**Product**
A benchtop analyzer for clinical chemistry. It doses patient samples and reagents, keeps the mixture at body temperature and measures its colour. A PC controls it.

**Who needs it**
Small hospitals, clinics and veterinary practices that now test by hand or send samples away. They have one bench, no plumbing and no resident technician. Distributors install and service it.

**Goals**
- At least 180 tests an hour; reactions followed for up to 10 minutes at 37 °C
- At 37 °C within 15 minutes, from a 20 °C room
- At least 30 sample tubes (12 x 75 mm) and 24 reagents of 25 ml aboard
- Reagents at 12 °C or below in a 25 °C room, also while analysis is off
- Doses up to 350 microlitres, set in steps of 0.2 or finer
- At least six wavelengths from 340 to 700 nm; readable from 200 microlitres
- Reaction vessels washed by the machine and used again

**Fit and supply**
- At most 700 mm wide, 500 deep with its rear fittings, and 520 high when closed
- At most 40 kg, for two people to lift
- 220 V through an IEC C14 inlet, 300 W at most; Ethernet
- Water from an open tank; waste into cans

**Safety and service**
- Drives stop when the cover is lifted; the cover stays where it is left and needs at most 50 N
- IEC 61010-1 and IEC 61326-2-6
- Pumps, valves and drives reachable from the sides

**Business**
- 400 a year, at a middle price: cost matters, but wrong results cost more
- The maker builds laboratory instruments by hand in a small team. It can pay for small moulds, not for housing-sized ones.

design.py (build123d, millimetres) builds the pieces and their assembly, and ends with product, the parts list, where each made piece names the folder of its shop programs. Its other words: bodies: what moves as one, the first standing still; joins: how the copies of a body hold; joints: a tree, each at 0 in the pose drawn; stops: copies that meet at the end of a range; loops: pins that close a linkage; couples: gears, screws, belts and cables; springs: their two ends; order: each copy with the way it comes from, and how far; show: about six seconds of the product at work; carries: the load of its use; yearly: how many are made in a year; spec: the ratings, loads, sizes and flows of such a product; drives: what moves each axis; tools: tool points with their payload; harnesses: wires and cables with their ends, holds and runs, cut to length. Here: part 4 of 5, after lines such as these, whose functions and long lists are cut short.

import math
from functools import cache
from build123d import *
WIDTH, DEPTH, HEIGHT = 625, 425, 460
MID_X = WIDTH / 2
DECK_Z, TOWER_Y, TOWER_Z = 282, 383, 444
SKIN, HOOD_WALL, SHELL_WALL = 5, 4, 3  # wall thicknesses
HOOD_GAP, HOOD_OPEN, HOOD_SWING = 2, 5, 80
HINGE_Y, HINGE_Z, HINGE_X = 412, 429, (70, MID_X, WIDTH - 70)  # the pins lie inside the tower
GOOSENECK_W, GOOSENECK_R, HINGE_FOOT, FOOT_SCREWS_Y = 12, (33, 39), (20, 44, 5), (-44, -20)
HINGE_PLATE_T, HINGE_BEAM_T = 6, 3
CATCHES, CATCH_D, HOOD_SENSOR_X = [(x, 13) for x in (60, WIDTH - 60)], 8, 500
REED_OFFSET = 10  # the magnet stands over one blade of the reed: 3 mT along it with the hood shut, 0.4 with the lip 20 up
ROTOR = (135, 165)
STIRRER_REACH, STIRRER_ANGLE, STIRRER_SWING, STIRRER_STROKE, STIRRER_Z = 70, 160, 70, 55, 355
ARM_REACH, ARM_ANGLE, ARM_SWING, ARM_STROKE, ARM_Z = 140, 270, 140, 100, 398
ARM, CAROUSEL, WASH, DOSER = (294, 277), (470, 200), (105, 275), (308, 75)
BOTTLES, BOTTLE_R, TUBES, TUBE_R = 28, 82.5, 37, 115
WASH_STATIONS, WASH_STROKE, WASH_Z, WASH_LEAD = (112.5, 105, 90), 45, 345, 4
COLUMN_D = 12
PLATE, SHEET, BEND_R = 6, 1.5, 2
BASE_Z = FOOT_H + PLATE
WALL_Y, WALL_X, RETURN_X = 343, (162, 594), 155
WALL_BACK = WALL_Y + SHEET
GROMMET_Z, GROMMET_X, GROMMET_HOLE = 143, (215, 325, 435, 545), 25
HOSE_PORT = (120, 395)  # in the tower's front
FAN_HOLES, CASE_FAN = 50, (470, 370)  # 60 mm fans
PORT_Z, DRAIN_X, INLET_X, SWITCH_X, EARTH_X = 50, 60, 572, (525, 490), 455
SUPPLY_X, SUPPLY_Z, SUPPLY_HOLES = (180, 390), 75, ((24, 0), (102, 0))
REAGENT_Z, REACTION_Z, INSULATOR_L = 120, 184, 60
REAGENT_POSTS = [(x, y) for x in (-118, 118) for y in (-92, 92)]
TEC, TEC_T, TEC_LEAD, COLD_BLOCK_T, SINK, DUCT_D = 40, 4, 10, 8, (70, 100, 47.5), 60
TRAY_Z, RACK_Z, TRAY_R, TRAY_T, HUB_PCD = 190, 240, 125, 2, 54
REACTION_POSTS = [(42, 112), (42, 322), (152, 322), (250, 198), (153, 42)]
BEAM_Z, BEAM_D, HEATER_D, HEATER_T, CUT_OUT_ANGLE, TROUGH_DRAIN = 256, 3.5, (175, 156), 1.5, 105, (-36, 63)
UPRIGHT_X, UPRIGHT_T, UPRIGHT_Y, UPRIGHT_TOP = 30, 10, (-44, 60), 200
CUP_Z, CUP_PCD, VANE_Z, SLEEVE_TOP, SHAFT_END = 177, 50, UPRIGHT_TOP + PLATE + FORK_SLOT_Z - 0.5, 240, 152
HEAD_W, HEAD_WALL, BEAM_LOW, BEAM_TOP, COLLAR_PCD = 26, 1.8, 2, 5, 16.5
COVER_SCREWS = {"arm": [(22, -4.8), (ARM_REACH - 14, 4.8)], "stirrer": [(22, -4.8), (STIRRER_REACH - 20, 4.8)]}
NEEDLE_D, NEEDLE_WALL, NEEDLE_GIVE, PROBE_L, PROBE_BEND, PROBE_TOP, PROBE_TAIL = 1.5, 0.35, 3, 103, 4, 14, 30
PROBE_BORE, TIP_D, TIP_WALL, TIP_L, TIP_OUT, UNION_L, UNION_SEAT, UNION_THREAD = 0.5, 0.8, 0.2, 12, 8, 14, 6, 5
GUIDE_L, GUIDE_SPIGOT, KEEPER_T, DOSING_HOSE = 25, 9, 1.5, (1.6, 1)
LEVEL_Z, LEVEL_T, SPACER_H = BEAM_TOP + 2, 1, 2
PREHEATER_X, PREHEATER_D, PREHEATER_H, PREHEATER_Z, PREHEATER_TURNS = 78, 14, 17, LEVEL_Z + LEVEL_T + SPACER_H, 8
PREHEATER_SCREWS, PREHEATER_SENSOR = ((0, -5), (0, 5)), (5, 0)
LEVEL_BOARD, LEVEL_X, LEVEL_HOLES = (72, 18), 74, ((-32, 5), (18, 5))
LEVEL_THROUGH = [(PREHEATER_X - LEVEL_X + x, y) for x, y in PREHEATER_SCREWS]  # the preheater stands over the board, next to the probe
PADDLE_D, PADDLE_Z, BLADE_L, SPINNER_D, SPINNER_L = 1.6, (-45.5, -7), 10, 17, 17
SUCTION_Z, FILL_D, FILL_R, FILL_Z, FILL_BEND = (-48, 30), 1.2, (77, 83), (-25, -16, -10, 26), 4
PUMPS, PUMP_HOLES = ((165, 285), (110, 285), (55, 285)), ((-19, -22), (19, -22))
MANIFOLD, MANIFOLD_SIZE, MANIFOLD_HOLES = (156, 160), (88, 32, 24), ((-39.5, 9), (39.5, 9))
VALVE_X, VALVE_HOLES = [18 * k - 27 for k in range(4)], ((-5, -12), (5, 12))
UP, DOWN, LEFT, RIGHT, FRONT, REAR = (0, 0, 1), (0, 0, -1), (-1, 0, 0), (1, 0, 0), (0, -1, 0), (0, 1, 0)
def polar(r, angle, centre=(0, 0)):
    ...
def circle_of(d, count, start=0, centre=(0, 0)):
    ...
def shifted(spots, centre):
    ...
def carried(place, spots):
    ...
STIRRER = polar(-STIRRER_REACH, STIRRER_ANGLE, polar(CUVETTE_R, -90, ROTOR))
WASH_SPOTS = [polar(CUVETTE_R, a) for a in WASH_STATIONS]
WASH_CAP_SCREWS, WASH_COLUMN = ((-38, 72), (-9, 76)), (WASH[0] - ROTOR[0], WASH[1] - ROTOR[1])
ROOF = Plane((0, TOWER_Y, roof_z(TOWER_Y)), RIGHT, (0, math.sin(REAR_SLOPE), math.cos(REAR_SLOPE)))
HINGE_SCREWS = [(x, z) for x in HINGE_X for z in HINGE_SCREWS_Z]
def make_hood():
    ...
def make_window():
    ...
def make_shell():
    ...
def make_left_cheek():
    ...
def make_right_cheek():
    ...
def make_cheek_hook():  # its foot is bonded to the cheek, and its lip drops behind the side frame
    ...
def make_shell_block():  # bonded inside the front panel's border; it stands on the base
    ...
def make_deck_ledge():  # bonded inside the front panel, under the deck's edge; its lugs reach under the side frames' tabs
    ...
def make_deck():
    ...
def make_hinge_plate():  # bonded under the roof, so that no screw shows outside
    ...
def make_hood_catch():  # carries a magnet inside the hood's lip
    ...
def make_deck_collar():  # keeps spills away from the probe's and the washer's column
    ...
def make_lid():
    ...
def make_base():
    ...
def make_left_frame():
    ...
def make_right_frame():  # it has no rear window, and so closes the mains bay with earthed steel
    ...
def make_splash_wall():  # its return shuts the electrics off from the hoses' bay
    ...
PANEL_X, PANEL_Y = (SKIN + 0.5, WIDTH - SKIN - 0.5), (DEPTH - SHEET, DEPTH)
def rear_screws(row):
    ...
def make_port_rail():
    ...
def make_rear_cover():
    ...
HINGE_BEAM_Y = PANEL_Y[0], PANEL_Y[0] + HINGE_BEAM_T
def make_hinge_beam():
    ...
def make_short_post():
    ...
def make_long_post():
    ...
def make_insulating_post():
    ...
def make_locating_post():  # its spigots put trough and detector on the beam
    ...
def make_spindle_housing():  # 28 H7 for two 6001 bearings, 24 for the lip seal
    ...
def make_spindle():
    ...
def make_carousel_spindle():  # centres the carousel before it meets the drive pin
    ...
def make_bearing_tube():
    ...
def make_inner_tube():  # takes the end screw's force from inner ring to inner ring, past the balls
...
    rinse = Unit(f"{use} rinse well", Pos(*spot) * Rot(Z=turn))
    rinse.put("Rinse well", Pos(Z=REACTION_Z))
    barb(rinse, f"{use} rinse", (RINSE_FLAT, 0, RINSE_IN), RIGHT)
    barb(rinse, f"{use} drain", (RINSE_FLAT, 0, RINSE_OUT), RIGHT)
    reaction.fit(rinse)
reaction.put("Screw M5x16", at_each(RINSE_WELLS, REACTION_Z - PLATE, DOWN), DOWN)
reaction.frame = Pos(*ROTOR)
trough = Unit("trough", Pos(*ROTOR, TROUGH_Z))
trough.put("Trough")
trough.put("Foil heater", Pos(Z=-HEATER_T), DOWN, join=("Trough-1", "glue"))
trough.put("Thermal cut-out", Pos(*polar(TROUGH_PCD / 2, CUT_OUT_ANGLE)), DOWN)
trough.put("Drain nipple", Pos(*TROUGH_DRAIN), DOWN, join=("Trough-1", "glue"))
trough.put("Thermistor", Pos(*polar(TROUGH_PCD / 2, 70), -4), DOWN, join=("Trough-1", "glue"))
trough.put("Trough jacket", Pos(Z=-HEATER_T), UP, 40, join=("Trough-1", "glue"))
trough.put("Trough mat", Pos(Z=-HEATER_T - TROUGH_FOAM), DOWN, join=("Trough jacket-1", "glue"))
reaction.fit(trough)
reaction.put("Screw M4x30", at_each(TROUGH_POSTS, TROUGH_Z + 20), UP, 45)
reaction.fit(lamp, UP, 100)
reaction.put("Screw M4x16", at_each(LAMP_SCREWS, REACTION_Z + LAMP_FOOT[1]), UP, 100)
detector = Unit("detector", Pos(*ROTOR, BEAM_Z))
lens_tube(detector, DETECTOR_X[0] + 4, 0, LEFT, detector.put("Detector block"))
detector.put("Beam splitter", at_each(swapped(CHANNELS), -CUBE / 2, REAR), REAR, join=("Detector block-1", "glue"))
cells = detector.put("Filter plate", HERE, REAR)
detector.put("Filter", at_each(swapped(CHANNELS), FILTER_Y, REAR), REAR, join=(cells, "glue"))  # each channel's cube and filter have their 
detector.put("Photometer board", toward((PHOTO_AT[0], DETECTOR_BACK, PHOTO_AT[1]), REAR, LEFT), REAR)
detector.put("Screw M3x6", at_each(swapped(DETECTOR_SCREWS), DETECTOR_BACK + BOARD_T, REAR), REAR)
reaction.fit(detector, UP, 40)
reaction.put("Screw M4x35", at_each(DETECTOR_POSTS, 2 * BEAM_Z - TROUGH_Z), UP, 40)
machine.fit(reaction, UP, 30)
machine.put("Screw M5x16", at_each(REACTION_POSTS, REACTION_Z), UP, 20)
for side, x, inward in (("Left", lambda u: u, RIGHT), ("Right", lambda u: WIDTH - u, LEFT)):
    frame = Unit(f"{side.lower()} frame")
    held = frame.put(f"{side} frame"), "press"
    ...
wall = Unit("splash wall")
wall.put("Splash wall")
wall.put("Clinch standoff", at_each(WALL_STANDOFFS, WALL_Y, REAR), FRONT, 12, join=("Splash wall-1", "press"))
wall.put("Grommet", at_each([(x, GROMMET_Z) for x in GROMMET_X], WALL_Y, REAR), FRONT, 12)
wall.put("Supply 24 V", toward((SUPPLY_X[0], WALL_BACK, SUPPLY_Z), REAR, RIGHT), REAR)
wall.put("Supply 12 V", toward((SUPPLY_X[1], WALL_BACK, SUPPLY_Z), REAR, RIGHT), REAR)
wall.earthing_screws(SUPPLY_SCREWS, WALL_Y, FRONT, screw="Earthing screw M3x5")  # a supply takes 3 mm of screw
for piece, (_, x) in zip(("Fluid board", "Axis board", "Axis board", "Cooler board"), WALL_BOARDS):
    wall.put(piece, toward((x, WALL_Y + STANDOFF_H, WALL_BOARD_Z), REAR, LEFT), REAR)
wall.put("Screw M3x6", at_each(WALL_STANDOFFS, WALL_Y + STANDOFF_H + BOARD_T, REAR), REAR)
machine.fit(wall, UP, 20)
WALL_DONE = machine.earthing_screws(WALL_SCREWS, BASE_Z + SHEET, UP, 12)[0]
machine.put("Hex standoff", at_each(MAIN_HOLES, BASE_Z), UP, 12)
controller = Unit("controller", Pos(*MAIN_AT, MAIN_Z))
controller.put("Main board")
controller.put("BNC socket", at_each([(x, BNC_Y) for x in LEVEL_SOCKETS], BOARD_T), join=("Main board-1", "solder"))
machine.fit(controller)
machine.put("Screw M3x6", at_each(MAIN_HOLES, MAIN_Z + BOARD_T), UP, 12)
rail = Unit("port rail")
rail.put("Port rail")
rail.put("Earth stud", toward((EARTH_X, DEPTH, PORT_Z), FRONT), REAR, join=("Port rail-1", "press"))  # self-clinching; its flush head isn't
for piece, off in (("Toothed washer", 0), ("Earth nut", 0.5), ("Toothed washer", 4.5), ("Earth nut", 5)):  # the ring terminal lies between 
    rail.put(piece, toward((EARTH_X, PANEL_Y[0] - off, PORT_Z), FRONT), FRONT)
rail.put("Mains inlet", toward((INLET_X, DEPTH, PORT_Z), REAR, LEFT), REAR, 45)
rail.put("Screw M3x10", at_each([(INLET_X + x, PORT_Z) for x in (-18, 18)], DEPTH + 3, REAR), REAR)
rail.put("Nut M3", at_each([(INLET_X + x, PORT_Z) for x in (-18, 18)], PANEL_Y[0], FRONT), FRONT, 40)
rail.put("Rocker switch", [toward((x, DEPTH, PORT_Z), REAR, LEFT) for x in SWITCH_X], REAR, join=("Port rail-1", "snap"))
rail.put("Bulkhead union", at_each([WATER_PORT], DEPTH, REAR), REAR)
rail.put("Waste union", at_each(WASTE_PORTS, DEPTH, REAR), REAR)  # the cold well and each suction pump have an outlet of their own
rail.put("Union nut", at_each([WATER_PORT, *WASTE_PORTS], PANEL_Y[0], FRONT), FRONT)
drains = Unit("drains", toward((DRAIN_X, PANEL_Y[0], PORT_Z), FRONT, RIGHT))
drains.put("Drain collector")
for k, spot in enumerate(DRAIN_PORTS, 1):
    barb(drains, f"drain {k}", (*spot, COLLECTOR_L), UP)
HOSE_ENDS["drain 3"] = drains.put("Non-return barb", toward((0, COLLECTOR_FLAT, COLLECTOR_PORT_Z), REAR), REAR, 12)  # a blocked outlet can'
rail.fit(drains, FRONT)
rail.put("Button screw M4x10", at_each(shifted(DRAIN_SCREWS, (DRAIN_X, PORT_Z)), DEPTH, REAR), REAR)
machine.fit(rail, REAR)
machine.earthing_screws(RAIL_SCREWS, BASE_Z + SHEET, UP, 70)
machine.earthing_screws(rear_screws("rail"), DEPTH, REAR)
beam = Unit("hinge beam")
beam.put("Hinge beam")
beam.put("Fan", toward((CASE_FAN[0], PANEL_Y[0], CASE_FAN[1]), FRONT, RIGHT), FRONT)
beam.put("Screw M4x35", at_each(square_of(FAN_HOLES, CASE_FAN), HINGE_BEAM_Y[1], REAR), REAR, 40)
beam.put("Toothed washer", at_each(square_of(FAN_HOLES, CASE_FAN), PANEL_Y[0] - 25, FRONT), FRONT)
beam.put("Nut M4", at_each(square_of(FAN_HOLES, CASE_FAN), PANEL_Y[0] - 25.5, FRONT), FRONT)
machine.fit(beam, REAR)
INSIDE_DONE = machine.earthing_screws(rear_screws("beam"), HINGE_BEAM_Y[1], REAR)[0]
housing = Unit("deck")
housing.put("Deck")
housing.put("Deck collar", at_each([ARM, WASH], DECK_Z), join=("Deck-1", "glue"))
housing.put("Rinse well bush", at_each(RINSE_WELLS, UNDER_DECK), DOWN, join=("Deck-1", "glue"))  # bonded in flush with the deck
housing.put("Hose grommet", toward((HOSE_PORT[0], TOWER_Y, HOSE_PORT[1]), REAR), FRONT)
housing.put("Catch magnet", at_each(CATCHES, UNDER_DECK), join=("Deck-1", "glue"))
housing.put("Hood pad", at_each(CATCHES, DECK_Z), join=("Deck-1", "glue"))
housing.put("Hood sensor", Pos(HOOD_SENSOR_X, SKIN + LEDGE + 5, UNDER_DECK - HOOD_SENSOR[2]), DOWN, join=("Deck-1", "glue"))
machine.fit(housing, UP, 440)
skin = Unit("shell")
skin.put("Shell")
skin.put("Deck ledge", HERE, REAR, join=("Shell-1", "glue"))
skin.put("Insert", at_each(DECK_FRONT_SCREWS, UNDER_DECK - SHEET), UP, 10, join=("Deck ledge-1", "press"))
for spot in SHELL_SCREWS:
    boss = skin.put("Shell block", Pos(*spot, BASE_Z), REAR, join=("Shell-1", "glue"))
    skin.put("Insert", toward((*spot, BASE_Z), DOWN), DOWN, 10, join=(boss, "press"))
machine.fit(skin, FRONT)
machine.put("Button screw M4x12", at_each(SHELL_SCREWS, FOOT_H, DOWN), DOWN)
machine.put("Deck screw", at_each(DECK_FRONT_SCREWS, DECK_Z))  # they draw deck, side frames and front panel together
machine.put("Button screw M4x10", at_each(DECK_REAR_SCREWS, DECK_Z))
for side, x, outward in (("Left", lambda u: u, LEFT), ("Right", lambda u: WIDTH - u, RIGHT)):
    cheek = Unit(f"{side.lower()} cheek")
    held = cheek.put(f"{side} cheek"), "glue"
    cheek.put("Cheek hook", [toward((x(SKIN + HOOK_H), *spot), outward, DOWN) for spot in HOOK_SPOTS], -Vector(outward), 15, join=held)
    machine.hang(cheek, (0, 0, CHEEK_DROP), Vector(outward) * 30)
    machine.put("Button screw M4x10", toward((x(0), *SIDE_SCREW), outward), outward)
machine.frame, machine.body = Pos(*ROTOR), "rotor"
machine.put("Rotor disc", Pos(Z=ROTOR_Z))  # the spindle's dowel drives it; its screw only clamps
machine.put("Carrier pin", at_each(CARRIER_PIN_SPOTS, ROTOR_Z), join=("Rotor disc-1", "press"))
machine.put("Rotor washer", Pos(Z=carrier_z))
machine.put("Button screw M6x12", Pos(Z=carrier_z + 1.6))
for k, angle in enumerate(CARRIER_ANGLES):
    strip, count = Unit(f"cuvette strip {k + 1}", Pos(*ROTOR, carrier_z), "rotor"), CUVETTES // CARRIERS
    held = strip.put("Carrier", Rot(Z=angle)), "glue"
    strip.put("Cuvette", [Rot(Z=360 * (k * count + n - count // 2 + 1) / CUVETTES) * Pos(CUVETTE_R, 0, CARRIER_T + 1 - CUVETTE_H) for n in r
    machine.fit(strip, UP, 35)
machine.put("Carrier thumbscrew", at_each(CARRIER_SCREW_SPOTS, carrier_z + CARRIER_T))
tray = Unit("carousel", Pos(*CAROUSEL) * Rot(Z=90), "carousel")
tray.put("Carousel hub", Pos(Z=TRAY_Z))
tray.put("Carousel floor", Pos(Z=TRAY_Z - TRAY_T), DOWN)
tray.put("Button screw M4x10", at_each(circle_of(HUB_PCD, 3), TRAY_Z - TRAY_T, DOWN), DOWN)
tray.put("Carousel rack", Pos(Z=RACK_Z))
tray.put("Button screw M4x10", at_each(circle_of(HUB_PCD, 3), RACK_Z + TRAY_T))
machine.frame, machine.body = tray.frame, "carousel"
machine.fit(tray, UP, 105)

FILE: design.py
machine.put("Hand screw", Pos(Z=RACK_Z + 5), UP, 45)
machine.put("Bottle", [Rot(Z=BOTTLE_START + 360 * k / BOTTLES) * Pos(BOTTLE_R, 0, TRAY_Z) for k in range(BOTTLES)], UP, 100, join=("Carousel floor-1", "rests"))
machine.put("Sample tube", at_each(circle_of(2 * TUBE_R, TUBES, TUBE_START), TRAY_Z + math.sqrt(6 ** 2 - 4 ** 2) - 6), UP, 100, join=("Carousel floor-1", "rests"))
lid = Unit("lid", Pos(*CAROUSEL, DECK_Z))
lid.put("Lid")
lid.put("Lid knob", Pos(Z=4))
lid.put("Screw M4x16", toward((0, 0, -4), DOWN), DOWN)
machine.frame, machine.body = HERE, "frame"
machine.fit(lid, UP, 20)
JOINS.append(["Lid-1", "Deck-1", "rests"])

# Wash head
wash = Unit("wash bar", Pos(*ROTOR, WASH_Z), "wash head")
wash.put("Wash bar")
needles = [f"needle {k}" for k in (1, 2, 3)]
for name, spot in zip(needles, WASH_SPOTS):
    holder = wash.put("Needle holder", Pos(*spot, POCKET_FLOOR), UP, 20, name)
    wash.put("Suction needle", Pos(*spot, SUCTION_Z[0]), UP, 70, name, (holder, "glue"))
    sprung_needle(wash, name, (*spot, POCKET_FLOOR), "Wash bar-1", "Wash cap-1", holder, wash.put("Needle spring", Pos(*spot, POCKET_FLOOR + 3)))
wash.put("Drying tip", Pos(*WASH_SPOTS[2], SUCTION_Z[0] + 0.2) * Rot(Z=WASH_STATIONS[2]), DOWN, 15, needles[2], ("Suction needle-3", "glue"))
wash.put("Wash cap", Pos(Z=BAR_T))
wash.put("Screw M3x10", at_each(WASH_CAP_SCREWS, BAR_T + 3))
wash.put("Fill needle", [Rot(Z=a) for a in WASH_STATIONS[:2]], DOWN, 35, join=("Wash bar-1", "glue"))
machine.fit(wash, UP, 20)
machine.put("Wash thumbscrew", Pos(*WASH, WASH_Z + BAR_T), body="wash head")


# Probe and stirrer heads
def start_head(name, column, angle, z):
    head = Unit(f"{name} beam", Pos(*column, z) * Rot(Z=angle), f"{name} head")
    turn = Rot(Z=GROOVE_ANGLE - angle)
    head.put("Head collar", turn)
    head.put(f"{name.title()} beam")
    head.put("Screw M2.5x8", at_each(carried(turn, COLLAR_SCREWS), BEAM_TOP))
    return head


def finish_head(head, name, angle):
    machine.frame, machine.body = head.frame, head.body
    machine.fit(head, UP, 20)
    seat = Rot(Z=GROOVE_ANGLE - angle) * COLLAR_SET
    machine.put("Cone set screw M4x5", seat * toward((COLUMN_D / 2 + 4.1, 0, 0), RIGHT), Plane(seat).x_dir, 10)
    machine.put(f"{name.title()} cover")
    machine.put("Cover screw", at_each(COVER_SCREWS[name], BEAM_LOW, DOWN), DOWN, 15)
    machine.frame, machine.body = HERE, "frame"


arm, floor = start_head("arm", ARM, ARM_ANGLE, ARM_Z), (ARM_REACH, 0, BEAM_TOP - POCKET_DEPTH)
arm.put("Board spacer", at_each(shifted([*LEVEL_HOLES, *LEVEL_THROUGH], (LEVEL_X, 0)), BEAM_TOP))
arm.put("Level board", Pos(LEVEL_X, 0, LEVEL_Z))
arm.put("Screw M2x6", at_each(shifted(LEVEL_HOLES, (LEVEL_X, 0)), LEVEL_Z + LEVEL_T))
preheater = Unit("preheater", arm.frame * Pos(PREHEATER_X, 0, PREHEATER_Z), arm.body)
held = preheater.put("Preheater"), "glue"
preheater.put("Heater cartridge", Pos(Z=3), join=held)
preheater.put("Bead thermistor", Pos(*PREHEATER_SENSOR, PREHEATER_H - 6), join=held)
arm.put("Board spacer", at_each(shifted(PREHEATER_SCREWS, (PREHEATER_X, 0)), LEVEL_Z + LEVEL_T))
arm.fit(preheater)
arm.put("Screw M2x12", at_each(shifted(PREHEATER_SCREWS, (PREHEATER_X, 0)), BEAM_LOW, DOWN), DOWN)
arm.put("Probe guide", Pos(ARM_REACH, 0, BEAM_LOW), DOWN)
arm.put("Screw M2x5", at_each(shifted(GUIDE_SCREWS, (ARM_REACH, 0)), 0, DOWN), DOWN)
probe = Unit("probe", arm.frame * Pos(X=ARM_REACH), "probe")  # the spare part, with its plugged lead; a jig sets the holder's distance from the tip
probe.put("Probe")
probe.put("Probe tip", Pos(Z=-PROBE_L), DOWN, join=("Probe-1", "weld"))  # by laser
spring = probe.put("Needle spring", Pos(Z=floor[2] + 3), DOWN, 120, arm.body)
holder = probe.put("Needle holder", Pos(Z=floor[2]) * Rot(Z=90), DOWN, 120, join=("Probe-1", "glue"))
tail = toward((UNION_SEAT - PROBE_TAIL, 0, PROBE_TOP), LEFT, REAR)
probe.put("Probe nut", tail, LEFT, 12, join=("Probe-1", "crimp"))  # its ferrule is swaged on
arm.fit(probe, UP, 120)
keeper = arm.put("Probe keeper", Pos(ARM_REACH, 0, BEAM_TOP), RIGHT, 20)
arm.put("Screw M2x5", at_each(shifted(KEEPER_SCREWS, (ARM_REACH, 0)), BEAM_TOP + KEEPER_T))
arm.put("Probe union", Pos(X=ARM_REACH) * tail, LEFT, 7, "probe")
sprung_needle(arm, "probe", floor, "Probe guide-1", keeper, holder, spring)
finish_head(arm, "arm", ARM_ANGLE)

stirrer, tip = start_head("stirrer", STIRRER, STIRRER_ANGLE, STIRRER_Z), Pos(STIRRER_REACH, 0, 0)
motor = stirrer.pair("Paddle motor", "Paddle motor rotor", tip * Pos(Z=BEAM_TOP), "paddle")
stirrer.put("Screw M2x5", at_each(shifted(SPINNER_SCREWS, (STIRRER_REACH, 0)), BEAM_LOW, DOWN), DOWN)
stirrer.put("Paddle sleeve", tip, DOWN, 20, "paddle")
for way in (FRONT, REAR):
    stirrer.put("Sleeve screw", tip * toward((0, 5 * way[1], -3), way), way, 8, "paddle")
stirrer.put("Paddle", tip, DOWN, 20, "paddle", ("Paddle sleeve-1", "glue"))
stirrer.joint("paddle spin", "hinge", "paddle", (STIRRER_REACH, 0, BEAM_TOP), on="stirrer head")
drive("paddle spin", motor, 0.002, 0.005, 12000)
finish_head(stirrer, "stirrer", STIRRER_ANGLE)

# Rear cover and hood
machine.put("Rear cover", HERE, REAR)
machine.earthing_screws(rear_screws("cover"), DEPTH, REAR)
hood = Unit("hood", Pos(0, HINGE_Y, HINGE_Z) * Rot(X=-HOOD_OPEN) * Pos(0, -HINGE_Y, -HINGE_Z), "hood")
hood.put("Hood")
hood.put("Window", join=("Hood-1", "glue"))
hood.put("Hinge plate", [ROOF.location * Pos(x, 0, -HOOD_WALL - HINGE_PLATE_T) for x in HINGE_X], DOWN, join=("Hood-1", "glue"))
for place in at_each([*CATCHES, (HOOD_SENSOR_X - REED_OFFSET, CATCHES[0][1])], DECK_Z + HOOD_GAP):  # two draw the lip onto its pads with 12 N; the third works the sensor
    catch = hood.put("Hood catch", place, REAR, join=("Hood-1", "glue"))
    hood.put("Catch magnet", place, DOWN, join=(catch, "glue"))
for x in HINGE_X:
    hood.step(machine.copies("Hinge fixed leaf", Pos(X=x)) + hood.copies("Hinge moving leaf", Pos(X=x)), DOWN, 30)
hood.put("Button screw M4x10", [ROOF.location * toward((x, y, -HOOD_WALL - HINGE_PLATE_T - HINGE_FOOT[2]), DOWN) for x in HINGE_X for y in FOOT_SCREWS_Y], -ROOF.z_dir, 15)
machine.hang(hood, (0, -45, 0), (0, 0, 150))  # the hinges' cases slide into the tower, and are screwed from the rear
machine.put("Button screw M4x8", at_each(HINGE_SCREWS, HINGE_BEAM_Y[1], REAR), REAR)
leaves = ["Hinge fixed leaf-2", "Hinge moving leaf-2"]  # all three hinges share the load: 9 N m of friction against the hood's 4.7
machine.joint("hood", "hinge", "hood", (MID_X, HINGE_Y, HINGE_Z), LEFT, range=[-HOOD_OPEN, HOOD_SWING - HOOD_OPEN], holds_by=leaves)
STOPS += [{"joint": "hood", "at": -HOOD_OPEN, "between": ["Hood catch-1", "Hood pad-1"]}, {"joint": "hood", "at": HOOD_SWING - HOOD_OPEN, "between": leaves}]

# ---------------------------------------------------------------- wiring and tubing
# 220 V  inlet with filter and T4 A fuses > main switch > 12 V supply; > analysis switch > 24 V supply. That switch cuts every drive.
# 24 V   6.5 A supply > main board > fluid board > axis board 1 > axis board 2, beside the RS-485 pair, which is biased on the main board, ends on the cooler board and has a TVS array at each socket.
# 12 V   12.5 A supply > cooler board: two Peltier modules (3.3 A each, behind fuse and cut-out), three fused fans, thermistors on the well and both sinks.
# 6 V    3 A converter on the main board: lamp (1.7 A); Optics harness.
# 5 V    3 A converter on each 24 V board, fused to forks, paddle motor (0.62 A at most) and level board; 3.3 V regulators feed the controllers.
# Axis board 1, TMC2226 at 1.2 A a phase: rotor, wash lift, stirrer swing and lift with their five forks, and the paddle; Left drives harness.
# Axis board 2: carousel, dosing plunger, arm swing and lift with their five forks, and the hood's sensor. Level board and preheater: Probe harness.
# Fluid board: five valves (0.1 A) and three pumps (0.17 A) behind fuses, heater (1.7 A, behind fuse and cut-out), trough thermistor; Fluid harness.
# Each motor, fork, valve, pump and head has a jacketed cable of its own, tied into the looms.

HARNESSES, mounts, KEYED = [], Unit("tie mounts"), "by its numbered sleeve and the length of its branch"
CABLE_D = {"2xAWG26": 2.4, "3x0.08": 3, "2xAWG22 silicone": 3.6, "6x0.08": 3.8, "4x0.14": 3.9, "4x0.25": 4.8, "4x0.5": 5.7, "3x0.75": 5.7, "4x0.75 twisted-pair": 6.4,
           "2xAWG28 PTFE robot": 2.2, "7xAWG30 PTFE robot": 2.2}  # across the jacket
CORE_COLOURS = "white", "brown", "green", "yellow", "grey", "pink", "blue"


class Harness:
    def __init__(self, name, after=INSIDE_DONE):
        self.name, self.after, self.ends, self.holds, self.runs, self.wires, self.cables = name, after, {}, {}, [], [], []
        HARNESSES.append(vars(self))

    def pigtail(self, name, by, at, out, row):
        """A unit's own leads, which an inline plug parts from this harness; out is the way toward the unit."""
        leads = Harness(name)
        for harness, key, way, mate in ((self, name.lower(), -Vector(out), f"{name}.plug"), (leads, "plug", out, f"{self.name}.{name.lower()}")):
            harness.ends[key] = {"by": by, "at": mounts.point(*at), "out": mounts.way(way), "row": mounts.way(row), "mates": mate, "keyed": KEYED}
        return leads

    def plugs(self, copy, **refs):
        self.ends.update({key: {"board": copy, "ref": ref, "keyed": KEYED} for key, ref in refs.items()})

    def end(self, key, on, by, at, out, row=None, **words):
        self.ends[key] = {"on": on, "by": by, "at": mounts.point(*at), "out": mounts.way(out), **({"row": mounts.way(row)} if row else {}), **words}

    def end_on(self, key, copy, by, at, out, row=None, **words):
        """An end given in its piece's own coordinates."""
        piece, number = copy.rsplit("-", 1)
        own = Unit(copy, STANCE.inverse() * PLACES[piece][int(number) - 1])
        self.ends[key] = {"on": copy, "by": by, "at": own.point(*at), "out": own.way(out), **({"row": own.way(row)} if row else {}), **words}

    def hold(self, key, at, along, **by):
        self.holds[key] = {**by, "at": mounts.point(*at), "along": mounts.way(along)}

    def mount(self, key, copy, at, face, along, d):
        """A tie on a mount that is stuck to the copy, for a bundle d across."""
        mount = mounts.put("Tie mount", toward(at, face, along), face, 20, join=(copy, "glue"))
        steps, step = FITTED_IN[copy]
        steps.insert(steps.index(step) + 1, mounts.steps.pop())
        self.hold(key, Vector(at) + Vector(face) * (5.2 + d / 2), along, tie=mount)

    def on_base(self, key, x, y, along, d):
        self.mount(key, "Base-1", (x, y, BASE_Z), UP, along, d)

    def on_wall(self, key, x, z, along, d):
        self.mount(key, "Splash wall-1", (x, WALL_Y, z), FRONT, along, d)

    def on_post(self, key, copy, spot, angle, z, d):
        self.hold(key, (*polar(8.2 + d / 2, angle, spot), z), UP, tie=copy)

    def run(self, *via, **words):
        self.runs.append({"via": [mounts.point(*v) if isinstance(v, tuple) else v for v in via], **words})

    def pair(self, plug, first, nets, load, size, amps, colours=("red", "black")):
        self.wires += [[net, f"{plug}.{first + k}", f"{load}.{1 + k}", f"{size} {colours[k]}", amps] for k, net in enumerate(nets)]

    def cable(self, plug, first, nets, load, kind, amps, pins=range(1, 8)):
        """A jacketed cable, with its cores in the colours of DIN 47100."""
        cores = [[net, str(first + k), str(pin), colour, amps[k] if isinstance(amps, tuple) else amps] for k, (net, pin, colour) in enumerate(zip(nets, pins, CORE_COLOURS))]
        self.cables.append({"kind": f"{kind} cable", "d": CABLE_D[kind], "from": plug, "to": load, "cores": cores})

    def axis(self, key, n, joint):
        self.end_on(f"{key} motor", MOTORS[joint], "JST PH 6", STEPPER_SOCKET, RIGHT, REAR, keyed="by its numbered sleeve")
        self.cable(key, 1, [f"M{n}_{coil}" for coil in ("A1", "A2", "B1", "B2")], f"{key} motor", "4x0.14", 1.2, (1, 3, 4, 6))
        for k, fork in enumerate(FORKS[joint][::-1]):
            name = f"{key} {('home', 'slot')[k]}"
            self.end_on(name, fork, "JST ZH 3", FORK_SOCKET, UP, REAR, keyed=KEYED)
            self.cable(key, 5 + 3 * k, ("SENSOR_FUSED", (f"HOME{n}", "SLOT")[k], "GND"), name, "3x0.08", 0.02)

    def barb(self, use):
        self.end_on(use, HOSE_ENDS[use], "fitting", (0, 0, BARB_L), UP)

    def hose(self, start, end, kind="silicone hose 5x3", d=5):
        self.cables.append({"kind": f"white {kind}", "d": d, "from": start, "to": end})


def grommet_way(k, x=0, z=0):
    return GROMMET_X[k] + x, WALL_Y, GROMMET_Z + z


def terminals(harness, key, k, first):
    """Fork terminals on a supply's strip: L, N, earth, -V, -V, +V, +V."""
    harness.end(key, ("Supply 24 V-1", "Supply 12 V-1")[k], "fork", (SUPPLY_X[k] + SUPPLY_L - 7, WALL_BACK + 16, SUPPLY_Z + 9.5 * (first - 4)), RIGHT, REAR)


h = Harness("Mains", WALL_DONE)  # screwed to the supplies before the port rail hides their terminals
for name, pin in INLET_PINS.items():
    h.end_on(name, "Mains inlet-1", "spade 4.8", pin, DOWN, RIGHT, after=INSIDE_DONE)
for k, switch in enumerate(("main", "analysis"), 1):
    for side, x in (("in", -3.5), ("out", 3.5)):
        h.end_on(f"{switch} {side}", f"Rocker switch-{k}", "spade 4.8", (x, 0, -17.1), DOWN, REAR, after=INSIDE_DONE)
for k, volts in enumerate((24, 12)):
    for n, name in enumerate(INLET_PINS, 1):
        terminals(h, f"{name}{volts}", k, n)
h.end("stud", "Earth stud-1", "ring M4", (EARTH_X, PANEL_Y[0] - 3.7, PORT_Z), UP, FRONT, after=INSIDE_DONE)
h.mount("right", "Supply 12 V-1", (524, WALL_BACK + 30, 113), REAR, RIGHT, 7)
h.mount("left", "Supply 12 V-1", (420, WALL_BACK + 30, 113), REAR, RIGHT, 5)
h.run("L", 135, (590, 362, 60), (570, 380, 108), "right")
h.run("N", 115, (567, 368, 70), (555, 382, 108), "right")
h.run("PE", 105, (575, 366, 75), (560, 382, 110), "right")
h.run("L12", 150, (580, 352, 62), (575, 370, 110), "right")
h.run("N12", 120, (570, 354, 72), (565, 372, 110), "right")
h.run("PE12", 95, (562, 360, 82), (556, 376, 110), "right")
h.run("main in", 105, (529, 384, 62), (500, 386, 100), "right")
h.run("main out", 105, (518, 384, 62), (496, 384, 102), "right")
h.run("main out", 45, (508, 383, 46), "analysis in")
h.run("right", 110, "left", cover="sleeve")
h.run("analysis out", 110, (482, 384, 62), (450, 384, 108), "left")
h.run("stud", 95, (455, 408, 82), (445, 388, 110), "left")
h.run("left", 135, (385, 378, 108), (378, 358, 60), "L24")
h.run("left", 120, (384, 378, 108), (370, 360, 68), "N24")
h.run("left", 110, (383, 378, 108), (364, 362, 76), "PE24")
for net, colour, *chain in (("L", "brown", "L", "main in"), ("L1", "brown", "L12", "main out", "analysis in"), ("L2", "brown", "analysis out", "L24"),
                            ("N", "blue", "N", "N12", "N24"), ("PE", "green-yellow", "PE", "stud", "PE12", "PE24")):
    h.wires += [[net, f"{a}.1", f"{b}.1", f"0.75 mm2 {colour} 600 V", 1.5 * (net != "PE")] for a, b in zip(chain, chain[1:])]

for k, (volts, board_name, amps) in enumerate(((24, "Main board-1", 6), (12, "Cooler board-1", 7.2))):
    h = Harness(f"{volts} V")
    h.plugs(board_name, board="J1")
    terminals(h, "minus", k, 5)
    terminals(h, "plus", k, 6)
    h.wires += [[f"+{volts}V", "plus.1", "board.1", "AWG18 red", amps], ["GND", "minus.1", "board.2", "AWG18 black", amps]]
    if volts == 24:
        h.run("plus", 90, (356, 378, 94), (378, 390, 80), "board")
        h.run("minus", 80, (354, 378, 84), (378, 392, 74), "board")
    else:
        h.mount("tie", "Splash wall-1", (580, WALL_BACK, 135), REAR, UP, 4.5)
        h.run("plus", 60, "tie")
        h.run("minus", 70, "tie")
        h.run("tie", 160, (588, 375, 180), (580, 390, 245), "board", cover="twisted")


def bus(name, start, end, *way):
    link, last = Harness(name), end == "Cooler board-1"
    link.plugs(start, out="J2")
    link.plugs(end, to="J2" if last else "J1")
    link.run("out", *way, "to")
    link.cable("out", 1 + last, ("+24V", "GND", "BUS_A", "BUS_B")[last:], "to", "3x0.75" if last else "4x0.75 twisted-pair", (5, 5, 0.05, 0.05)[last:], range(1 + last, 5))
    return link


h = bus("Bus 1", "Main board-1", "Fluid board-1", 75, "tie", 165, (190, 392, 235))
h.mount("tie", "Supply 24 V-1", (190, WALL_BACK + 30, 113), REAR, UP, 5)
bus("Bus 2", "Fluid board-1", "Axis board-1", 80, (275, 395, 255))
bus("Bus 3", "Axis board-1", "Axis board-2", 80, (392, 395, 255))
bus("Bus 4", "Axis board-2", "Cooler board-1", 85, (510, 395, 255))

h = Harness("Left drives")
h.plugs("Axis board-1", rotor="J3", wash="J4", swing="J5", lift="J6", head="J7")
for n, (key, joint) in enumerate((("rotor", "rotor"), ("wash", "wash lift"), ("swing", "stirrer swing"), ("lift", "stirrer lift")), 1):
    h.axis(key, n, joint)
h.end_on("paddle", "Paddle motor-1", "solder", (-SPINNER_D / 2, 0, 9), LEFT, UP, after="@stirrer beam")
h.cable("paddle", 1, ("SENSOR_FUSED", "PADDLE"), "head", "2xAWG28 PTFE robot", 0.62, (1, 8))
h.hold("fan-out", (GROMMET_X[1], 368, GROMMET_Z), REAR)
h.on_wall("wall", 280, 105, RIGHT, 12.5)
h.on_wall("wall end", 180, 105, RIGHT, 7.5)
h.mount("plate", "Reaction plate-1", (150, 275, REACTION_Z), UP, RIGHT, 6)
h.on_post("post", "Long post-4", REACTION_POSTS[3], 180, 125, 10)
h.mount("under", "Reaction plate-1", (208, 165, REACTION_Z - PLATE), DOWN, RIGHT, 7.5)
h.mount("upright", "Upright-2", (STIRRER[0] + UPRIGHT_X + UPRIGHT_T, 105, 125), RIGHT, REAR, 7.5)
h.mount("front", "Reaction plate-1", (148, 80, REACTION_Z - PLATE), DOWN, REAR, 6)
h.on_post("loop", "Long post-5", REACTION_POSTS[4], 20, 115, 2.2)
h.hold("foot", (*STIRRER, SHAFT_END + 4.5), UP, by="Stirrer cable bush-1")
h.hold("top", (*STIRRER, STIRRER_Z + 1.5), UP, by="Stirrer cable bush-2")
h.run("rotor", 85, (305, 388, 165), (322, 390, 146), "fan-out")
h.run("wash", 88, (323, 388, 168), (325, 390, 146), "fan-out")
h.run("swing", 85, (342, 388, 166), (328, 390, 146), "fan-out")
h.run("lift", 100, (360, 388, 164), (332, 392, 145), "fan-out")
h.run("head", 135, (295, 385, 210), (318, 398, 152), "fan-out")
h.run("fan-out", 110, grommet_way(1), (318, 320, 128), "wall", cover="ties")
h.run("wall", 105, "wall end", cover="ties")
h.run("wall end", 95, (166, 322, 115), (160, 295, 140), "wash motor")
h.run("wall end", 135, (168, 325, 125), (178, 290, 175), "plate")
h.run("plate", 140, (90, 240, 205), (63, 215, 219), "rotor motor")
h.run("plate", 100, (136, 272, 215), (134, 280, 256), "wash home")
h.run("wall", 200, (240, 322, 103), (232, 240, 98), (238, 205, 102), "post", cover="ties")
h.run("post", 80, (236, 180, 160), "under", cover="ties")
h.run("under", 98, (186, 180, 150), (162, 203, 143), "rotor home")
h.run("under", 98, (186, 150, 150), (163, 124, 143), "rotor slot")
h.run("post", 125, (243, 180, 152), (249, 135, 128), "upright", cover="ties")
h.run("upright", 90, (262, 82, 118), (276, 95, 98), "lift motor")
h.run("upright", 120, (270, 75, 130), (315, 66, 148), "swing motor")
h.run("under", 124, (189, 150, 164), (180, 114, 162), (152, 100, 169), "front", cover="ties")
h.run("front", 95, (160, 58, 158), (185, 40, 151), "lift home")
h.run("front", 150, (166, 55, 172), (163, 40, 215), (190, 28, 241), "swing home")
h.run("front", 80, (158, 54, 155), "loop")
h.run("loop", 160, (165, 47, 85), (182, 56, 68), (199, 65, 88), "foot")
h.run("foot", STIRRER_Z - SHAFT_END - 3, "top")
h.run("top", 70, (*polar(12, STIRRER_ANGLE, STIRRER), STIRRER_Z + 12), "paddle")

h = Harness("Right drives")
h.plugs("Axis board-2", carousel="J3", dosing="J4", swing="J5", lift="J6")
for n, (key, joint) in enumerate((("carousel", "carousel"), ("dosing", "dosing plunger"), ("swing", "arm swing"), ("lift", "arm lift")), 1):
    h.axis(key, n, joint)
h.hold("fan-out", (GROMMET_X[2] + 2, 368, GROMMET_Z - 2), REAR)
h.on_wall("wall", GROMMET_X[2] + 2, 100, UP, 12.5)
h.on_wall("arm", 365, 183, RIGHT, 8.5)
h.on_wall("motors", 280, 185, RIGHT, 7.5)
h.on_base("rear", 435, 285, REAR, 8)
h.on_base("middle", 438, 200, REAR, 8)
h.on_base("pump", 380, 135, RIGHT, 6)
h.run("carousel", 85, (420, 388, 165), (434, 390, 144), "fan-out")
h.run("dosing", 90, (440, 388, 168), (437, 390, 144), "fan-out")
h.run("swing", 90, (458, 388, 166), (440, 390, 144), "fan-out")
h.run("lift", 105, (476, 388, 164), (444, 392, 143), "fan-out")
h.run("fan-out", 80, grommet_way(2, 2, -2), (437, 327, 128), "wall", cover="ties")
h.run("wall", 130, (452, 330, 80), (470, 326, 135), "carousel motor")
h.run("wall", 170, (420, 332, 78), (398, 330, 110), (392, 332, 170), "arm", cover="ties")
h.run("arm", 105, (325, 315, 168), (300, 306, 154), "lift home")
h.run("arm", 125, (325, 330, 205), (302, 322, 242), "swing home")
h.run("arm", 90, "motors", cover="ties")
h.run("motors", 80, (235, 330, 170), "swing motor")
h.run("motors", 180, (246, 328, 160), (240, 290, 128), (220, 252, 105), "lift motor")
h.run("wall", 110, (436, 325, 45), "rear", 90, "middle", cover="ties")
h.run("middle", 90, (429, 175, 50), "carousel slot")
h.run("middle", 135, (455, 175, 35), (505, 177, 65), "carousel home")
h.run("middle", 110, (428, 148, 29), "pump")
h.run("pump", 80, (352, 133, 55), (340, 132, 65), "dosing home")
h.run("pump", 185, (362, 125, 40), (366, 85, 70), (320, 40, 106), "dosing motor")


def in_head(x, y, z):
    return tuple((arm.frame * Pos(x, y, z)).position)


COIL_R, COIL_PITCH = (PREHEATER_D + DOSING_HOSE[0]) / 2 + 0.2, DOSING_HOSE[0] + 0.1
COIL = [in_head(*polar(COIL_R, 90 - 90 * k, (PREHEATER_X, 0)), PREHEATER_Z + 2 + COIL_PITCH * (PREHEATER_TURNS - k / 4)) for k in range(4 * PREHEATER_TURNS + 1)]
h = Harness("Probe")
h.plugs("Axis board-2", head="J7")
h.ends["level"] = {"board": "Level board-1", "ref": "J1", "after": "@arm beam", "fitted_in_place": True}
h.barb("dosing outlet")
h.end_on("probe", "Probe union-1", "fitting", (0, 0, UNION_L), UP, after="@arm beam")
h.cable("head", 1, ("SENSOR_FUSED", "GND", "LEVEL", "CRASH", "PREHEAT_FUSED", "PREHEAT", "REAGENT"), "level", "7xAWG30 PTFE robot", (0.02,) * 4 + (0.42, 0.42, 0.001))
h.hose("dosing outlet", "probe", "PTFE hose {}x{}".format(*DOSING_HOSE), DOSING_HOSE[0])

h.on_post("loop", "Short post-2", shifted(REAGENT_POSTS, CAROUSEL)[1], 170, 94, 3.8)
h.hold("foot", (*ARM, SHAFT_END + 4.5), UP, by="Arm cable bush-1")
h.hold("top", (*ARM, ARM_Z + 1.5), UP, by="Arm cable bush-2")
h.run("head", 285, (400, 385, 205), (405, 380, 150), grommet_way(2, -4.5, 4.5), (400, 315, 138), (338, 312, 122), "loop")
h.run("dosing outlet", 108, (316, 252, 85), (330, 275, 122), "loop")
h.run("loop", 142, (338, 292, 76), (318, 285, 72), (297, 278, 105), "foot", cover="ties")
h.run("foot", ARM_Z - SHAFT_END - 3, "top")
for k, at in enumerate(COIL[::2]):
    h.hold(f"coil {k}", at, REAR if k % 2 else FRONT, by="glue", on="Preheater-1", after="@arm beam")
h.run("top", 90, in_head(9, 2, 14), in_head(45, 7, 23), "coil 0")
for k, between in enumerate(COIL[1::2]):
    h.run(f"coil {k}", round(math.pi * COIL_R + 0.1, 1), between, f"coil {k + 1}")
h.run(f"coil {2 * PREHEATER_TURNS}", 26.5, in_head(90, 4, 13), "probe")
h.run("top", 70, in_head(8, 0, 16), in_head(22, 0.5, 19), in_head(40, -4, 24), "level")

h = Harness("Probe lead", "Probe union-1")
h.plugs("Level board-1", board="J2")
h.end_on("probe", "Probe-1", "solder", (-12, 0, PROBE_TOP + NEEDLE_D / 2), (-0.6, 0, 0.8))
h.run("board", 50, in_head(97, -5, 24), in_head(116, -2, 25), "probe")
h.wires.append(["PROBE", "board.1", "probe.1", "AWG30 white silicone", 0.001])

h = Harness("Preheater", "Screw M2x12-1")
h.plugs("Level board-1", board="J3")
h.end_on("heater", "Heater cartridge-1", "lead", (0, 0, 12), UP, REAR)
h.end_on("sensor", "Bead thermistor-1", "lead", (0, 0, 6), UP, REAR)
h.pair("board", 1, ("PREHEAT_FUSED", "PREHEAT"), "heater", "AWG30 PTFE", 0.42)
h.pair("board", 3, ("REAGENT", "GND"), "sensor", "AWG30 PTFE", 0.001, ("yellow", "black"))
h.run("board", 35, in_head(63, -3, 27), in_head(72, -1, 30.5), "heater")
h.run("board", 45, in_head(62, -5, 27), in_head(72, -5, 30), in_head(80, -3, 31), "sensor")

h = Harness("Hood")
h.plugs("Axis board-2", board="J8")
h.end_on("sensor", "Hood sensor-1", "JST PH 2", (HOOD_SENSOR[0] / 2, 0, HOOD_SENSOR[2] / 2), RIGHT, REAR, after="@deck", keyed=KEYED)
h.cable("board", 1, ("HOOD", "GND"), "sensor", "2xAWG26", 0.001)
for key, y in (("rear", 365), ("middle", 225), ("front", 85)):
    h.mount(key, "Right frame-1", (WIDTH - SKIN - SHEET, y, 250), LEFT, REAR, 2.4)
h.run("board", 170, (505, 392, 216), (575, 399, 226), (608, 388, 246), "rear", 143, "middle", 143, "front", 140, (595, 35, 252), "sensor")

h = Harness("Fluid")
h.plugs("Fluid board-1", valves="J3", pumps="J4", heat="J5")
for k in range(1, 6):
    h.end_on(f"valve {k}", f"Valve-{k}", "JST PH 2", (0, 0, VALVE_H), UP, RIGHT, keyed=KEYED)
    h.cable("valves", 2 * k - 1, ("VALVE_FUSED", f"VALVE{k}"), f"valve {k}", "2xAWG26", 0.1)
for k, pump in enumerate(("Diaphragm pump-1", "Suction pump-1", "Suction pump-2"), 1):
    h.end_on(f"pump {k}", pump, "JST PH 2", PUMP_SOCKET, UP, RIGHT, keyed=KEYED)
    h.cable("pumps", 2 * k - 1, ("PUMP_FUSED", f"PUMP{k}"), f"pump {k}", "2xAWG26", 0.17)
leads = h.pigtail("Trough", "JST SM 4", (*polar(72, 90, ROTOR), 150), UP, RIGHT)
leads.end_on("heater", "Foil heater-1", "lead", (0, HEATER_D[1] / 2, 0.5), (0, -0.8, -0.6), RIGHT)
leads.end_on("cut-out", "Thermal cut-out-1", "lead", (0, 0, -11), DOWN, RIGHT)
leads.end_on("sensor", "Thermistor-4", "lead", (0, 0, 0), DOWN, RIGHT)
leads.wires += [[net, a, b, "AWG22 white silicone", 1.7] for net, a, b in (("HEAT_FUSED", "plug.1", "cut-out.1"), ("HEAT_SAFE", "cut-out.2", "heater.1"), ("HEATER", "heater.2", "plug.2"))]
leads.cable("plug", 3, ("TROUGH", "GND"), "sensor", "2xAWG26", 0.001)
leads.hold("riser", (*polar(72, 90, ROTOR), 200), UP)
leads.run("plug", 39, "riser", cover="sleeve")
leads.run("riser", 52, (135, 233, 230), "heater")
leads.run("riser", 41, "cut-out")
leads.run("riser", 55, "sensor")
h.cable("heat", 1, ("HEAT_FUSED", "HEATER", "TROUGH", "GND"), "trough", "4x0.25", (1.7, 1.7, 0.001, 0.001))
h.hold("fan-out", (GROMMET_X[0] + 3, 368, GROMMET_Z - 3), REAR)
h.on_base("base", 200, 275, REAR, 10)
h.hold("motor 1", (PUMPS[0][0], 250, BASE_Z + 40), RIGHT, tie="Diaphragm pump-1")
h.hold("motor 2", (PUMPS[1][0], 250, BASE_Z + 38.5), RIGHT, tie="Suction pump-1")
h.hold("valve row", (MANIFOLD[0] + VALVE_X[3], MANIFOLD[1] - 12, 78), RIGHT, tie="Valve-4")
h.hold("valve end", (MANIFOLD[0] + VALVE_X[1], MANIFOLD[1] - 11.5, 78), RIGHT, tie="Valve-2")
h.hold("flush", (cylinder.frame * FLUSH_VALVE.location * Pos(-9.5, 0, 28)).position, UP, tie="Valve-5")
h.run("valves", 90, (240, 388, 165), (222, 390, 143), "fan-out")
h.run("pumps", 85, (214, 388, 168), (218, 390, 143), "fan-out")
h.run("heat", 90, (194, 386, 165), (214, 390, 143), "fan-out")
h.run("fan-out", 185, grommet_way(0, 3, -3), (208, 315, 115), (200, 308, 45), "base", cover="ties")
h.run("base", 70, (195, 253, 45), "motor 1", 60, "motor 2")
h.run("motor 1", 60, (152, 240, 70), (162, 230, 72), "pump 1")
h.run("motor 2", 60, (97, 240, 70), (107, 230, 72), "pump 2")
h.run("motor 2", 75, (65, 235, 72), "pump 3")
h.run("motor 1", 105, (138, 245, 85), "trough", cover="sleeve")
h.run("base", 180, (207, 225, 32), (212, 180, 60), (206, 152, 77), "valve row", 38, "valve end")
h.run("base", 215, (206, 225, 34), (228, 212, 45), (278, 210, 80), (297, 192, 100), "flush", 85, (290, 189, 150), (303, 189, 166), "valve 5")
h.run("valve row", 66, (168, 150, 92), (178, 158, 106), "valve 4")
h.run("valve row", 66, (165, 140, 90), (164, 152, 108), "valve 3")
h.run("valve end", 66, (132, 150, 92), (142, 158, 106), "valve 2")
h.run("valve end", 66, (129, 140, 90), (128, 152, 108), "valve 1")

h = Harness("Optics")
h.plugs("Main board-1", light="J3", data="J4")
h.plugs("Photometer board-1", photometer="J1")
leads = h.pigtail("Lamp", "JST SM 2", (158, 204, 222), UP, RIGHT)
leads.end_on("lamp", "Halogen lamp-1", "lead", (0, 0, 10), UP, REAR)
leads.pair("plug", 1, ("+6V", "GND"), "lamp", "AWG22 silicone", 1.7)
leads.run("plug", 36, "lamp")
h.cable("light", 1, ("+6V", "GND"), "lamp", "2xAWG22 silicone", 1.7)
cores = zip(("+5V", "GND", "ADC_CS", "ADC_CLK", "ADC_OUT", "ADC_IN"), ("red", "black", "white", "yellow", "green", "grey"))
h.cables.append({"kind": "6x0.08 screened cable", "d": 3.6, "from": "data", "to": "photometer", "cores": [[net, str(k), str(k), colour, 0.02] for k, (net, colour) in enumerate(cores, 1)]})
h.hold("fan-out", (GROMMET_X[0] - 4, 356, GROMMET_Z + 3.5), REAR)
h.mount("plate", "Reaction plate-1", (222, 198, REACTION_Z), UP, RIGHT, 7.2)
h.run("light", 140, (204, 395, 125), "fan-out")
h.run("data", 190, (280, 395, 95), (225, 402, 128), (211, 382, 146), "fan-out")
h.run("fan-out", 205, grommet_way(0, -4, 3.5), (192, 305, 152), (184, 240, 188), (196, 206, 193), "plate", cover="ties")
h.run("plate", 135, (238, 190, 203), (205, 192, 204), (172, 196, 192), "lamp")
h.run("plate", 140, (246, 202, 210), (280, 218, 224), (304, 208, 223), "photometer")

h = Harness("Cooling")
h.plugs("Cooler board-1", coolers="J3", fans="J4", sensors="J5")
leads = h.pigtail("Cold well", "Micro-Fit 2x5", (540, 312, 135), LEFT, UP)
for k, way, feed, back in ((1, 1, 1, 2), (2, -1, 4, 3)):
    leads.end_on(f"cooler {k}", f"Peltier module-{k}", "lead", (way * TEC / 2, TEC_LEAD, 2.5), (way, 0, 0), REAR)
    leads.end_on(f"cut-out {k}", f"Sink cut-out-{k}", "lead", (0, 0, 4), UP, RIGHT)
    leads.wires += [[f"TEC{k}_FUSED", f"plug.{feed}", f"cut-out {k}.1", "AWG20 red", 3.3], [f"TEC{k}_SAFE", f"cut-out {k}.2", f"cooler {k}.1", "AWG20 red", 3.3],
                    [f"TEC{k}", f"cooler {k}.2", f"plug.{back}", "AWG20 black", 3.3]]
h.cable("coolers", 1, ("TEC1_FUSED", "TEC1", "TEC2", "TEC2_FUSED"), "cold well", "4x0.5", 3.3)
for k, net in enumerate(("WELL", "SINK1", "SINK2"), 1):
    leads.end_on(f"sensor {k}", f"Thermistor-{k}", "lead", (0, 0, 4 * (k > 1)), UP if k > 1 else DOWN, RIGHT)
    leads.cable("plug", 2 * k + 3, (net, "GND"), f"sensor {k}", "2xAWG26", 0.001)
h.cable("sensors", 1, ("WELL", "GND", "SINK1", "GND", "SINK2", "GND"), "cold well", "6x0.08", 0.001, range(5, 11))
for k, at, out, length in ((1, (450, 250, 42), LEFT, 48), (2, (565, 262, 29), FRONT, 21)):
    nets, fan_leads = ("FAN_FUSED", f"FAN{k}"), h.pigtail(f"Fan {k}", "JST SM 2", at, out, UP)
    fan_leads.end_on("fan", f"Fan-{k}", "lead", (15, 30, 8), REAR, RIGHT)
    fan_leads.pair("plug", 1, nets, "fan", "AWG26", 0.17)
    fan_leads.run("plug", length, "fan")
    h.cable("fans", 2 * k - 1, nets, f"fan {k}", "2xAWG26", 0.17)
h.hold("fan-out", (GROMMET_X[3] - 3, 368, GROMMET_Z - 3), REAR)
h.on_wall("wall", GROMMET_X[3], 90, UP, 10)
leads.mount("right", "Reagent plate-1", (505, 280, REAGENT_Z), UP, REAR, 7)
leads.mount("left", "Reagent plate-1", (455, 240, REAGENT_Z), UP, RIGHT, 4.5)
h.on_base("base", 565, 304, REAR, 4.8)
h.run("coolers", 84, (564, 390, 168), (546, 390, 143), "fan-out")
h.run("fans", 75, (547, 386, 168), (545, 388, 146), "fan-out")
h.run("sensors", 75, (533, 386, 166), (543, 388, 146), "fan-out")
h.run("fan-out", 92, grommet_way(3, -3, -3), (544, 324, 126), "wall", cover="ties")
h.run("wall", 155, (560, 330, 62), (586, 322, 100), (570, 313, 132), "cold well", cover="ties")
h.run("wall", 90, (552, 330, 42), "base", 31, "fan 2")
h.run("base", 140, (552, 276, 32), (500, 252, 40), "fan 1")
leads.run("plug", 52, (510, 305, 131), "right", cover="ties")
leads.run("right", 70, (506, 302, 145), "sensor 1")
leads.run("right", 115, (512, 300, 145), (545, 285, 162), "sensor 3")
leads.run("right", 100, (508, 300, 148), (524, 282, 162), "cut-out 2")
leads.run("right", 115, (503, 235, 140), (503, 212, 164), "cooler 2")
leads.run("right", 85, (498, 245, 128), "left", 95, (439, 228, 140), (442, 212, 165), (428, 210, 173), "cooler 1")
leads.run("left", 95, (435, 252, 134), (424, 273, 154), "cut-out 1")
leads.run("left", 115, (435, 254, 130), (398, 274, 152), "sensor 2")

h = Harness("Case fan")
h.plugs("Cooler board-1", board="J6")
h.end("fan", "Fan-3", "lead", (CASE_FAN[0] + 30, 410, CASE_FAN[1] - 15), RIGHT, UP)
h.pair("board", 1, ("FAN_FUSED", "FAN3"), "fan", "AWG26", 0.17)
h.run("fan", 165, (540, 408, 330), (554, 398, 266), "board", cover="twisted")


def tube(name, start, end, *way):
    """A hose between two barbs: a threaded one by its use, or a pump's or union's by its copy and place."""
    hose = Harness(name)
    for key, barb_at in (("from", start), ("to", end)):
        copy, at = (HOSE_ENDS[barb_at], (0, 0, BARB_L)) if isinstance(barb_at, str) else barb_at
        hose.end_on(key, copy, "fitting", at, DOWN if at[2] < 0 else UP)
    hose.hose("from", "to")
    hose.run("from", *way, "to")
    return hose


UNION_END = 0, 0, -20
tube("Water in", ("Bulkhead union-1", UNION_END), ("Diaphragm pump-1", PUMP_IN), 180, (135, 365, 72), (134, 320, 105), (152, 292, 108))
tube("Water feed", ("Diaphragm pump-1", PUMP_OUT), "manifold", 270, (168, 270, 112), (110, 215, 95), (66, 175, 50), (72, 156, 32))
tube("Flush", "flush", "dosing inlet", 110, (240, 158, 42), (258, 182, 70))
h = tube("Probe rinse", "probe rinse valve", "probe rinse", 215, (184, 212, 55), (215, 165, 112), (248, 146, 160), "plate", 190, (322, 122, 172), (328, 100, 200), (312, 84, 243))
h.mount("plate", "Reaction plate-1", (272, 142, REACTION_Z - PLATE), DOWN, RIGHT, 5)
tube("Stirrer rinse", "stirrer rinse valve", "stirrer rinse", 245, (163, 211, 55), (120, 180, 112), (60, 122, 112), "post", 170, (62, 80, 185), (72, 50, 240)).on_post("post", "Long post-1", REACTION_POSTS[0], 0, 140, 5)
h = tube("Probe drain", "probe drain", "drain 1", 165, (302, 94, 217), (311, 110, 165), "plate", 360, (290, 208, 160), (205, 215, 135), (100, 258, 122), (60, 314, 112), "post", 95, (58, 345, 57))
h.mount("plate", "Reaction plate-1", (312, 175, REACTION_Z - PLATE), DOWN, REAR, 5)
h.on_post("post", "Long post-2", REACTION_POSTS[1], 20, 88, 5)
tube("Stirrer drain", "stirrer drain", "drain 2", 170, (86, 50, 217), (36, 95, 160), "post", 320, (24, 170, 90), (22, 320, 70), (50, 362, 56)).on_post("post", "Long post-1", REACTION_POSTS[0], 180, 125, 5)
h = tube("Condensate", ("Drain nipple-1", (0, 0, -14)), ("Waste union-2", UNION_END), 200, (374, 285, 140), (368, 322, 112), (340, 334, 62), "right", 125, "left", 115, (150, 336, 48), (135, 362, 42))
h.on_wall("right", 305, 57, RIGHT, 5)
h.on_wall("left", 185, 51, RIGHT, 5)
h = tube("Trough drain", ("Drain nipple-2", (0, 0, -14)), "drain 3", 190, (99, 228, 178), (88, 248, 160), (58, 314, 158), "post", 130, (52, 352, 116), (58, 400, 104))
h.on_post("post", "Long post-2", REACTION_POSTS[1], 45, 138, 5)
tube("Dilute waste", ("Suction pump-1", PUMP_OUT), ("Waste union-3", UNION_END), 170, (115, 305, 100), (108, 333, 68), (105, 365, 41))
tube("Strong waste", ("Suction pump-2", PUMP_OUT), ("Waste union-1", UNION_END), 170, (68, 305, 108), (98, 355, 86))

h = Harness("Wash hoses", "Wash thumbscrew-1")
for k in (1, 2):
    h.barb(f"fill {k} valve")
    h.end_on(f"fill {k}", f"Fill needle-{k}", "fitting", (FILL_R[1], 0, FILL_Z[-1]), UP)
    h.end_on(f"pump {k}", "Y piece-1", "fitting", (0, 8 * k - 12, 16), UP)
    h.hose(f"fill {k} valve", f"fill {k}", "silicone hose 2.5x1", 2.5)
h.end_on("pump 3", "Hose adapter-1", "fitting", (0, 0, 10), UP)
for k in (1, 2, 3):
    h.end_on(f"needle {k}", f"Suction needle-{k}", "fitting", (0, 0, SUCTION_Z[1] - SUCTION_Z[0]), UP)
    h.hose(f"pump {k}", f"needle {k}", "silicone hose 2.5x1", 2.5)
h.on_base("base", 133, 318, REAR, 4.5)
h.hold("branch", (HOSE_PORT[0], 392, 160), UP)
h.mount("tower", "Deck-1", (HOSE_PORT[0], TOWER_Y + SKIN, 325), REAR, UP, 7)
h.run("fill 1 valve", 140, (135, 240, 36), (136, 280, 36), "base")
h.run("fill 2 valve", 140, (140, 240, 36), (139, 280, 36), "base")
h.run("base", 190, (124, 362, 34), (120, 390, 90), "branch")
h.run("pump 1", 190, (60, 295, 130), (110, 372, 130), "branch")
h.run("pump 2", 180, (60, 303, 124), (110, 375, 127), "branch")
h.run("pump 3", 165, (104, 305, 120), (117, 372, 125), "branch")
h.run("branch", 170, "tower", cover="ties")
h.run("tower", 275, (117, 402, 380), (117, 385, 398), (108, 265, 420), "needle 1")
h.run("tower", 275, (120, 403, 380), (120, 385, 398), (118, 265, 422), "needle 2")
h.run("tower", 270, (123, 402, 380), (123, 385, 398), (132, 270, 420), "needle 3")
h.run("tower", 255, (118, 399, 378), (118, 385, 394), (104, 272, 410), "fill 1")
h.run("tower", 250, (122, 399, 378), (122, 385, 394), (114, 275, 410), "fill 2")

if __name__ == "__main__":
    assembly = Compound(children=[
        *[at * make_base() for at in PLACES["Base"]],  # Base
        *[at * make_shell() for at in PLACES["Shell"]],  # Shell
        *[at * make_left_cheek() for at in PLACES["Left cheek"]],  # Left cheek
        *[at * make_right_cheek() for at in PLACES["Right cheek"]],  # Right cheek
        *[at * make_deck() for at in PLACES["Deck"]],  # Deck
        *[at * make_hood() for at in PLACES["Hood"]],  # Hood
        *[at * make_window() for at in PLACES["Window"]],  # Window
        *[at * make_deck_ledge() for at in PLACES["Deck ledge"]],  # Deck ledge
        *[at * make_hinge_plate() for at in PLACES["Hinge plate"]],  # Hinge plate
        *[at * make_shell_block() for at in PLACES["Shell block"]],  # Shell block
        *[at * make_cheek_hook() for at in PLACES["Cheek hook"]],  # Cheek hook
        *[at * make_hood_catch() for at in PLACES["Hood catch"]],  # Hood catch
        *[at * make_deck_collar() for at in PLACES["Deck collar"]],  # Deck collar
        *[at * make_lid() for at in PLACES["Lid"]],  # Lid
        *[at * make_left_frame() for at in PLACES["Left frame"]],  # Left frame
        *[at * make_right_frame() for at in PLACES["Right frame"]],  # Right frame
        *[at * make_splash_wall() for at in PLACES["Splash wall"]],  # Splash wall
        *[at * make_port_rail() for at in PLACES["Port rail"]],  # Port rail
        *[at * make_rear_cover() for at in PLACES["Rear cover"]],  # Rear cover
        *[at * make_hinge_beam() for at in PLACES["Hinge beam"]],  # Hinge beam
        *[at * make_short_post() for at in PLACES["Short post"]],  # Short post
        *[at * make_long_post() for at in PLACES["Long post"]],  # Long post
        *[at * make_insulating_post() for at in PLACES["Insulating post"]],  # Insulating post
        *[at * make_locating_post() for at in PLACES["Locating post"]],  # Locating post
        *[at * make_spindle_housing() for at in PLACES["Spindle housing"]],  # Spindle housing
        *[at * make_spindle() for at in PLACES["Spindle"]],  # Spindle
        *[at * make_carousel_spindle() for at in PLACES["Carousel spindle"]],  # Carousel spindle
        *[at * make_bearing_tube() for at in PLACES["Bearing tube"]],  # Bearing tube
        *[at * make_inner_tube() for at in PLACES["Inner tube"]],  # Inner tube
        *[at * make_spindle_spacer() for at in PLACES["Spindle spacer"]],  # Spindle spacer
        *[at * make_carousel_code_disc() for at in PLACES["Carousel code disc"]],  # Carousel code disc
        *[at * make_rotor_code_disc() for at in PLACES["Rotor code disc"]],  # Rotor code disc
        *[at * make_reagent_plate() for at in PLACES["Reagent plate"]],  # Reagent plate
        *[at * make_cold_well() for at in PLACES["Cold well"]],  # Cold well
        *[at * make_well_collar() for at in PLACES["Well collar"]],  # Well collar
        *[at * make_well_jacket() for at in PLACES["Well jacket"]],  # Well jacket
        *[at * make_well_mat() for at in PLACES["Well mat"]],  # Well mat
        *[at * make_drain_nipple() for at in PLACES["Drain nipple"]],  # Drain nipple
        *[at * make_cold_block() for at in PLACES["Cold block"]],  # Cold block
        *[at * make_heat_sink() for at in PLACES["Heat sink"]],  # Heat sink
        *[at * make_duct() for at in PLACES["Duct"]],  # Duct
        *[at * make_carousel_hub() for at in PLACES["Carousel hub"]],  # Carousel hub
        *[at * make_carousel_floor() for at in PLACES["Carousel floor"]],  # Carousel floor
        *[at * make_carousel_rack() for at in PLACES["Carousel rack"]],  # Carousel rack
        *[at * make_bottle() for at in PLACES["Bottle"]],  # Bottle
        *[at * make_reaction_plate() for at in PLACES["Reaction plate"]],  # Reaction plate
        *[at * make_trough() for at in PLACES["Trough"]],  # Trough
        *[at * make_trough_jacket() for at in PLACES["Trough jacket"]],  # Trough jacket
        *[at * make_trough_mat() for at in PLACES["Trough mat"]],  # Trough mat
        *[at * make_rotor_disc() for at in PLACES["Rotor disc"]],  # Rotor disc
        *[at * make_carrier() for at in PLACES["Carrier"]],  # Carrier
        *[at * make_cuvette() for at in PLACES["Cuvette"]],  # Cuvette
        *[at * make_lamp_block() for at in PLACES["Lamp block"]],  # Lamp block
        *[at * make_lens_tube() for at in PLACES["Lens tube"]],  # Lens tube
        *[at * make_detector_block() for at in PLACES["Detector block"]],  # Detector block
        *[at * make_filter_plate() for at in PLACES["Filter plate"]],  # Filter plate
        *[at * make_rinse_well() for at in PLACES["Rinse well"]],  # Rinse well
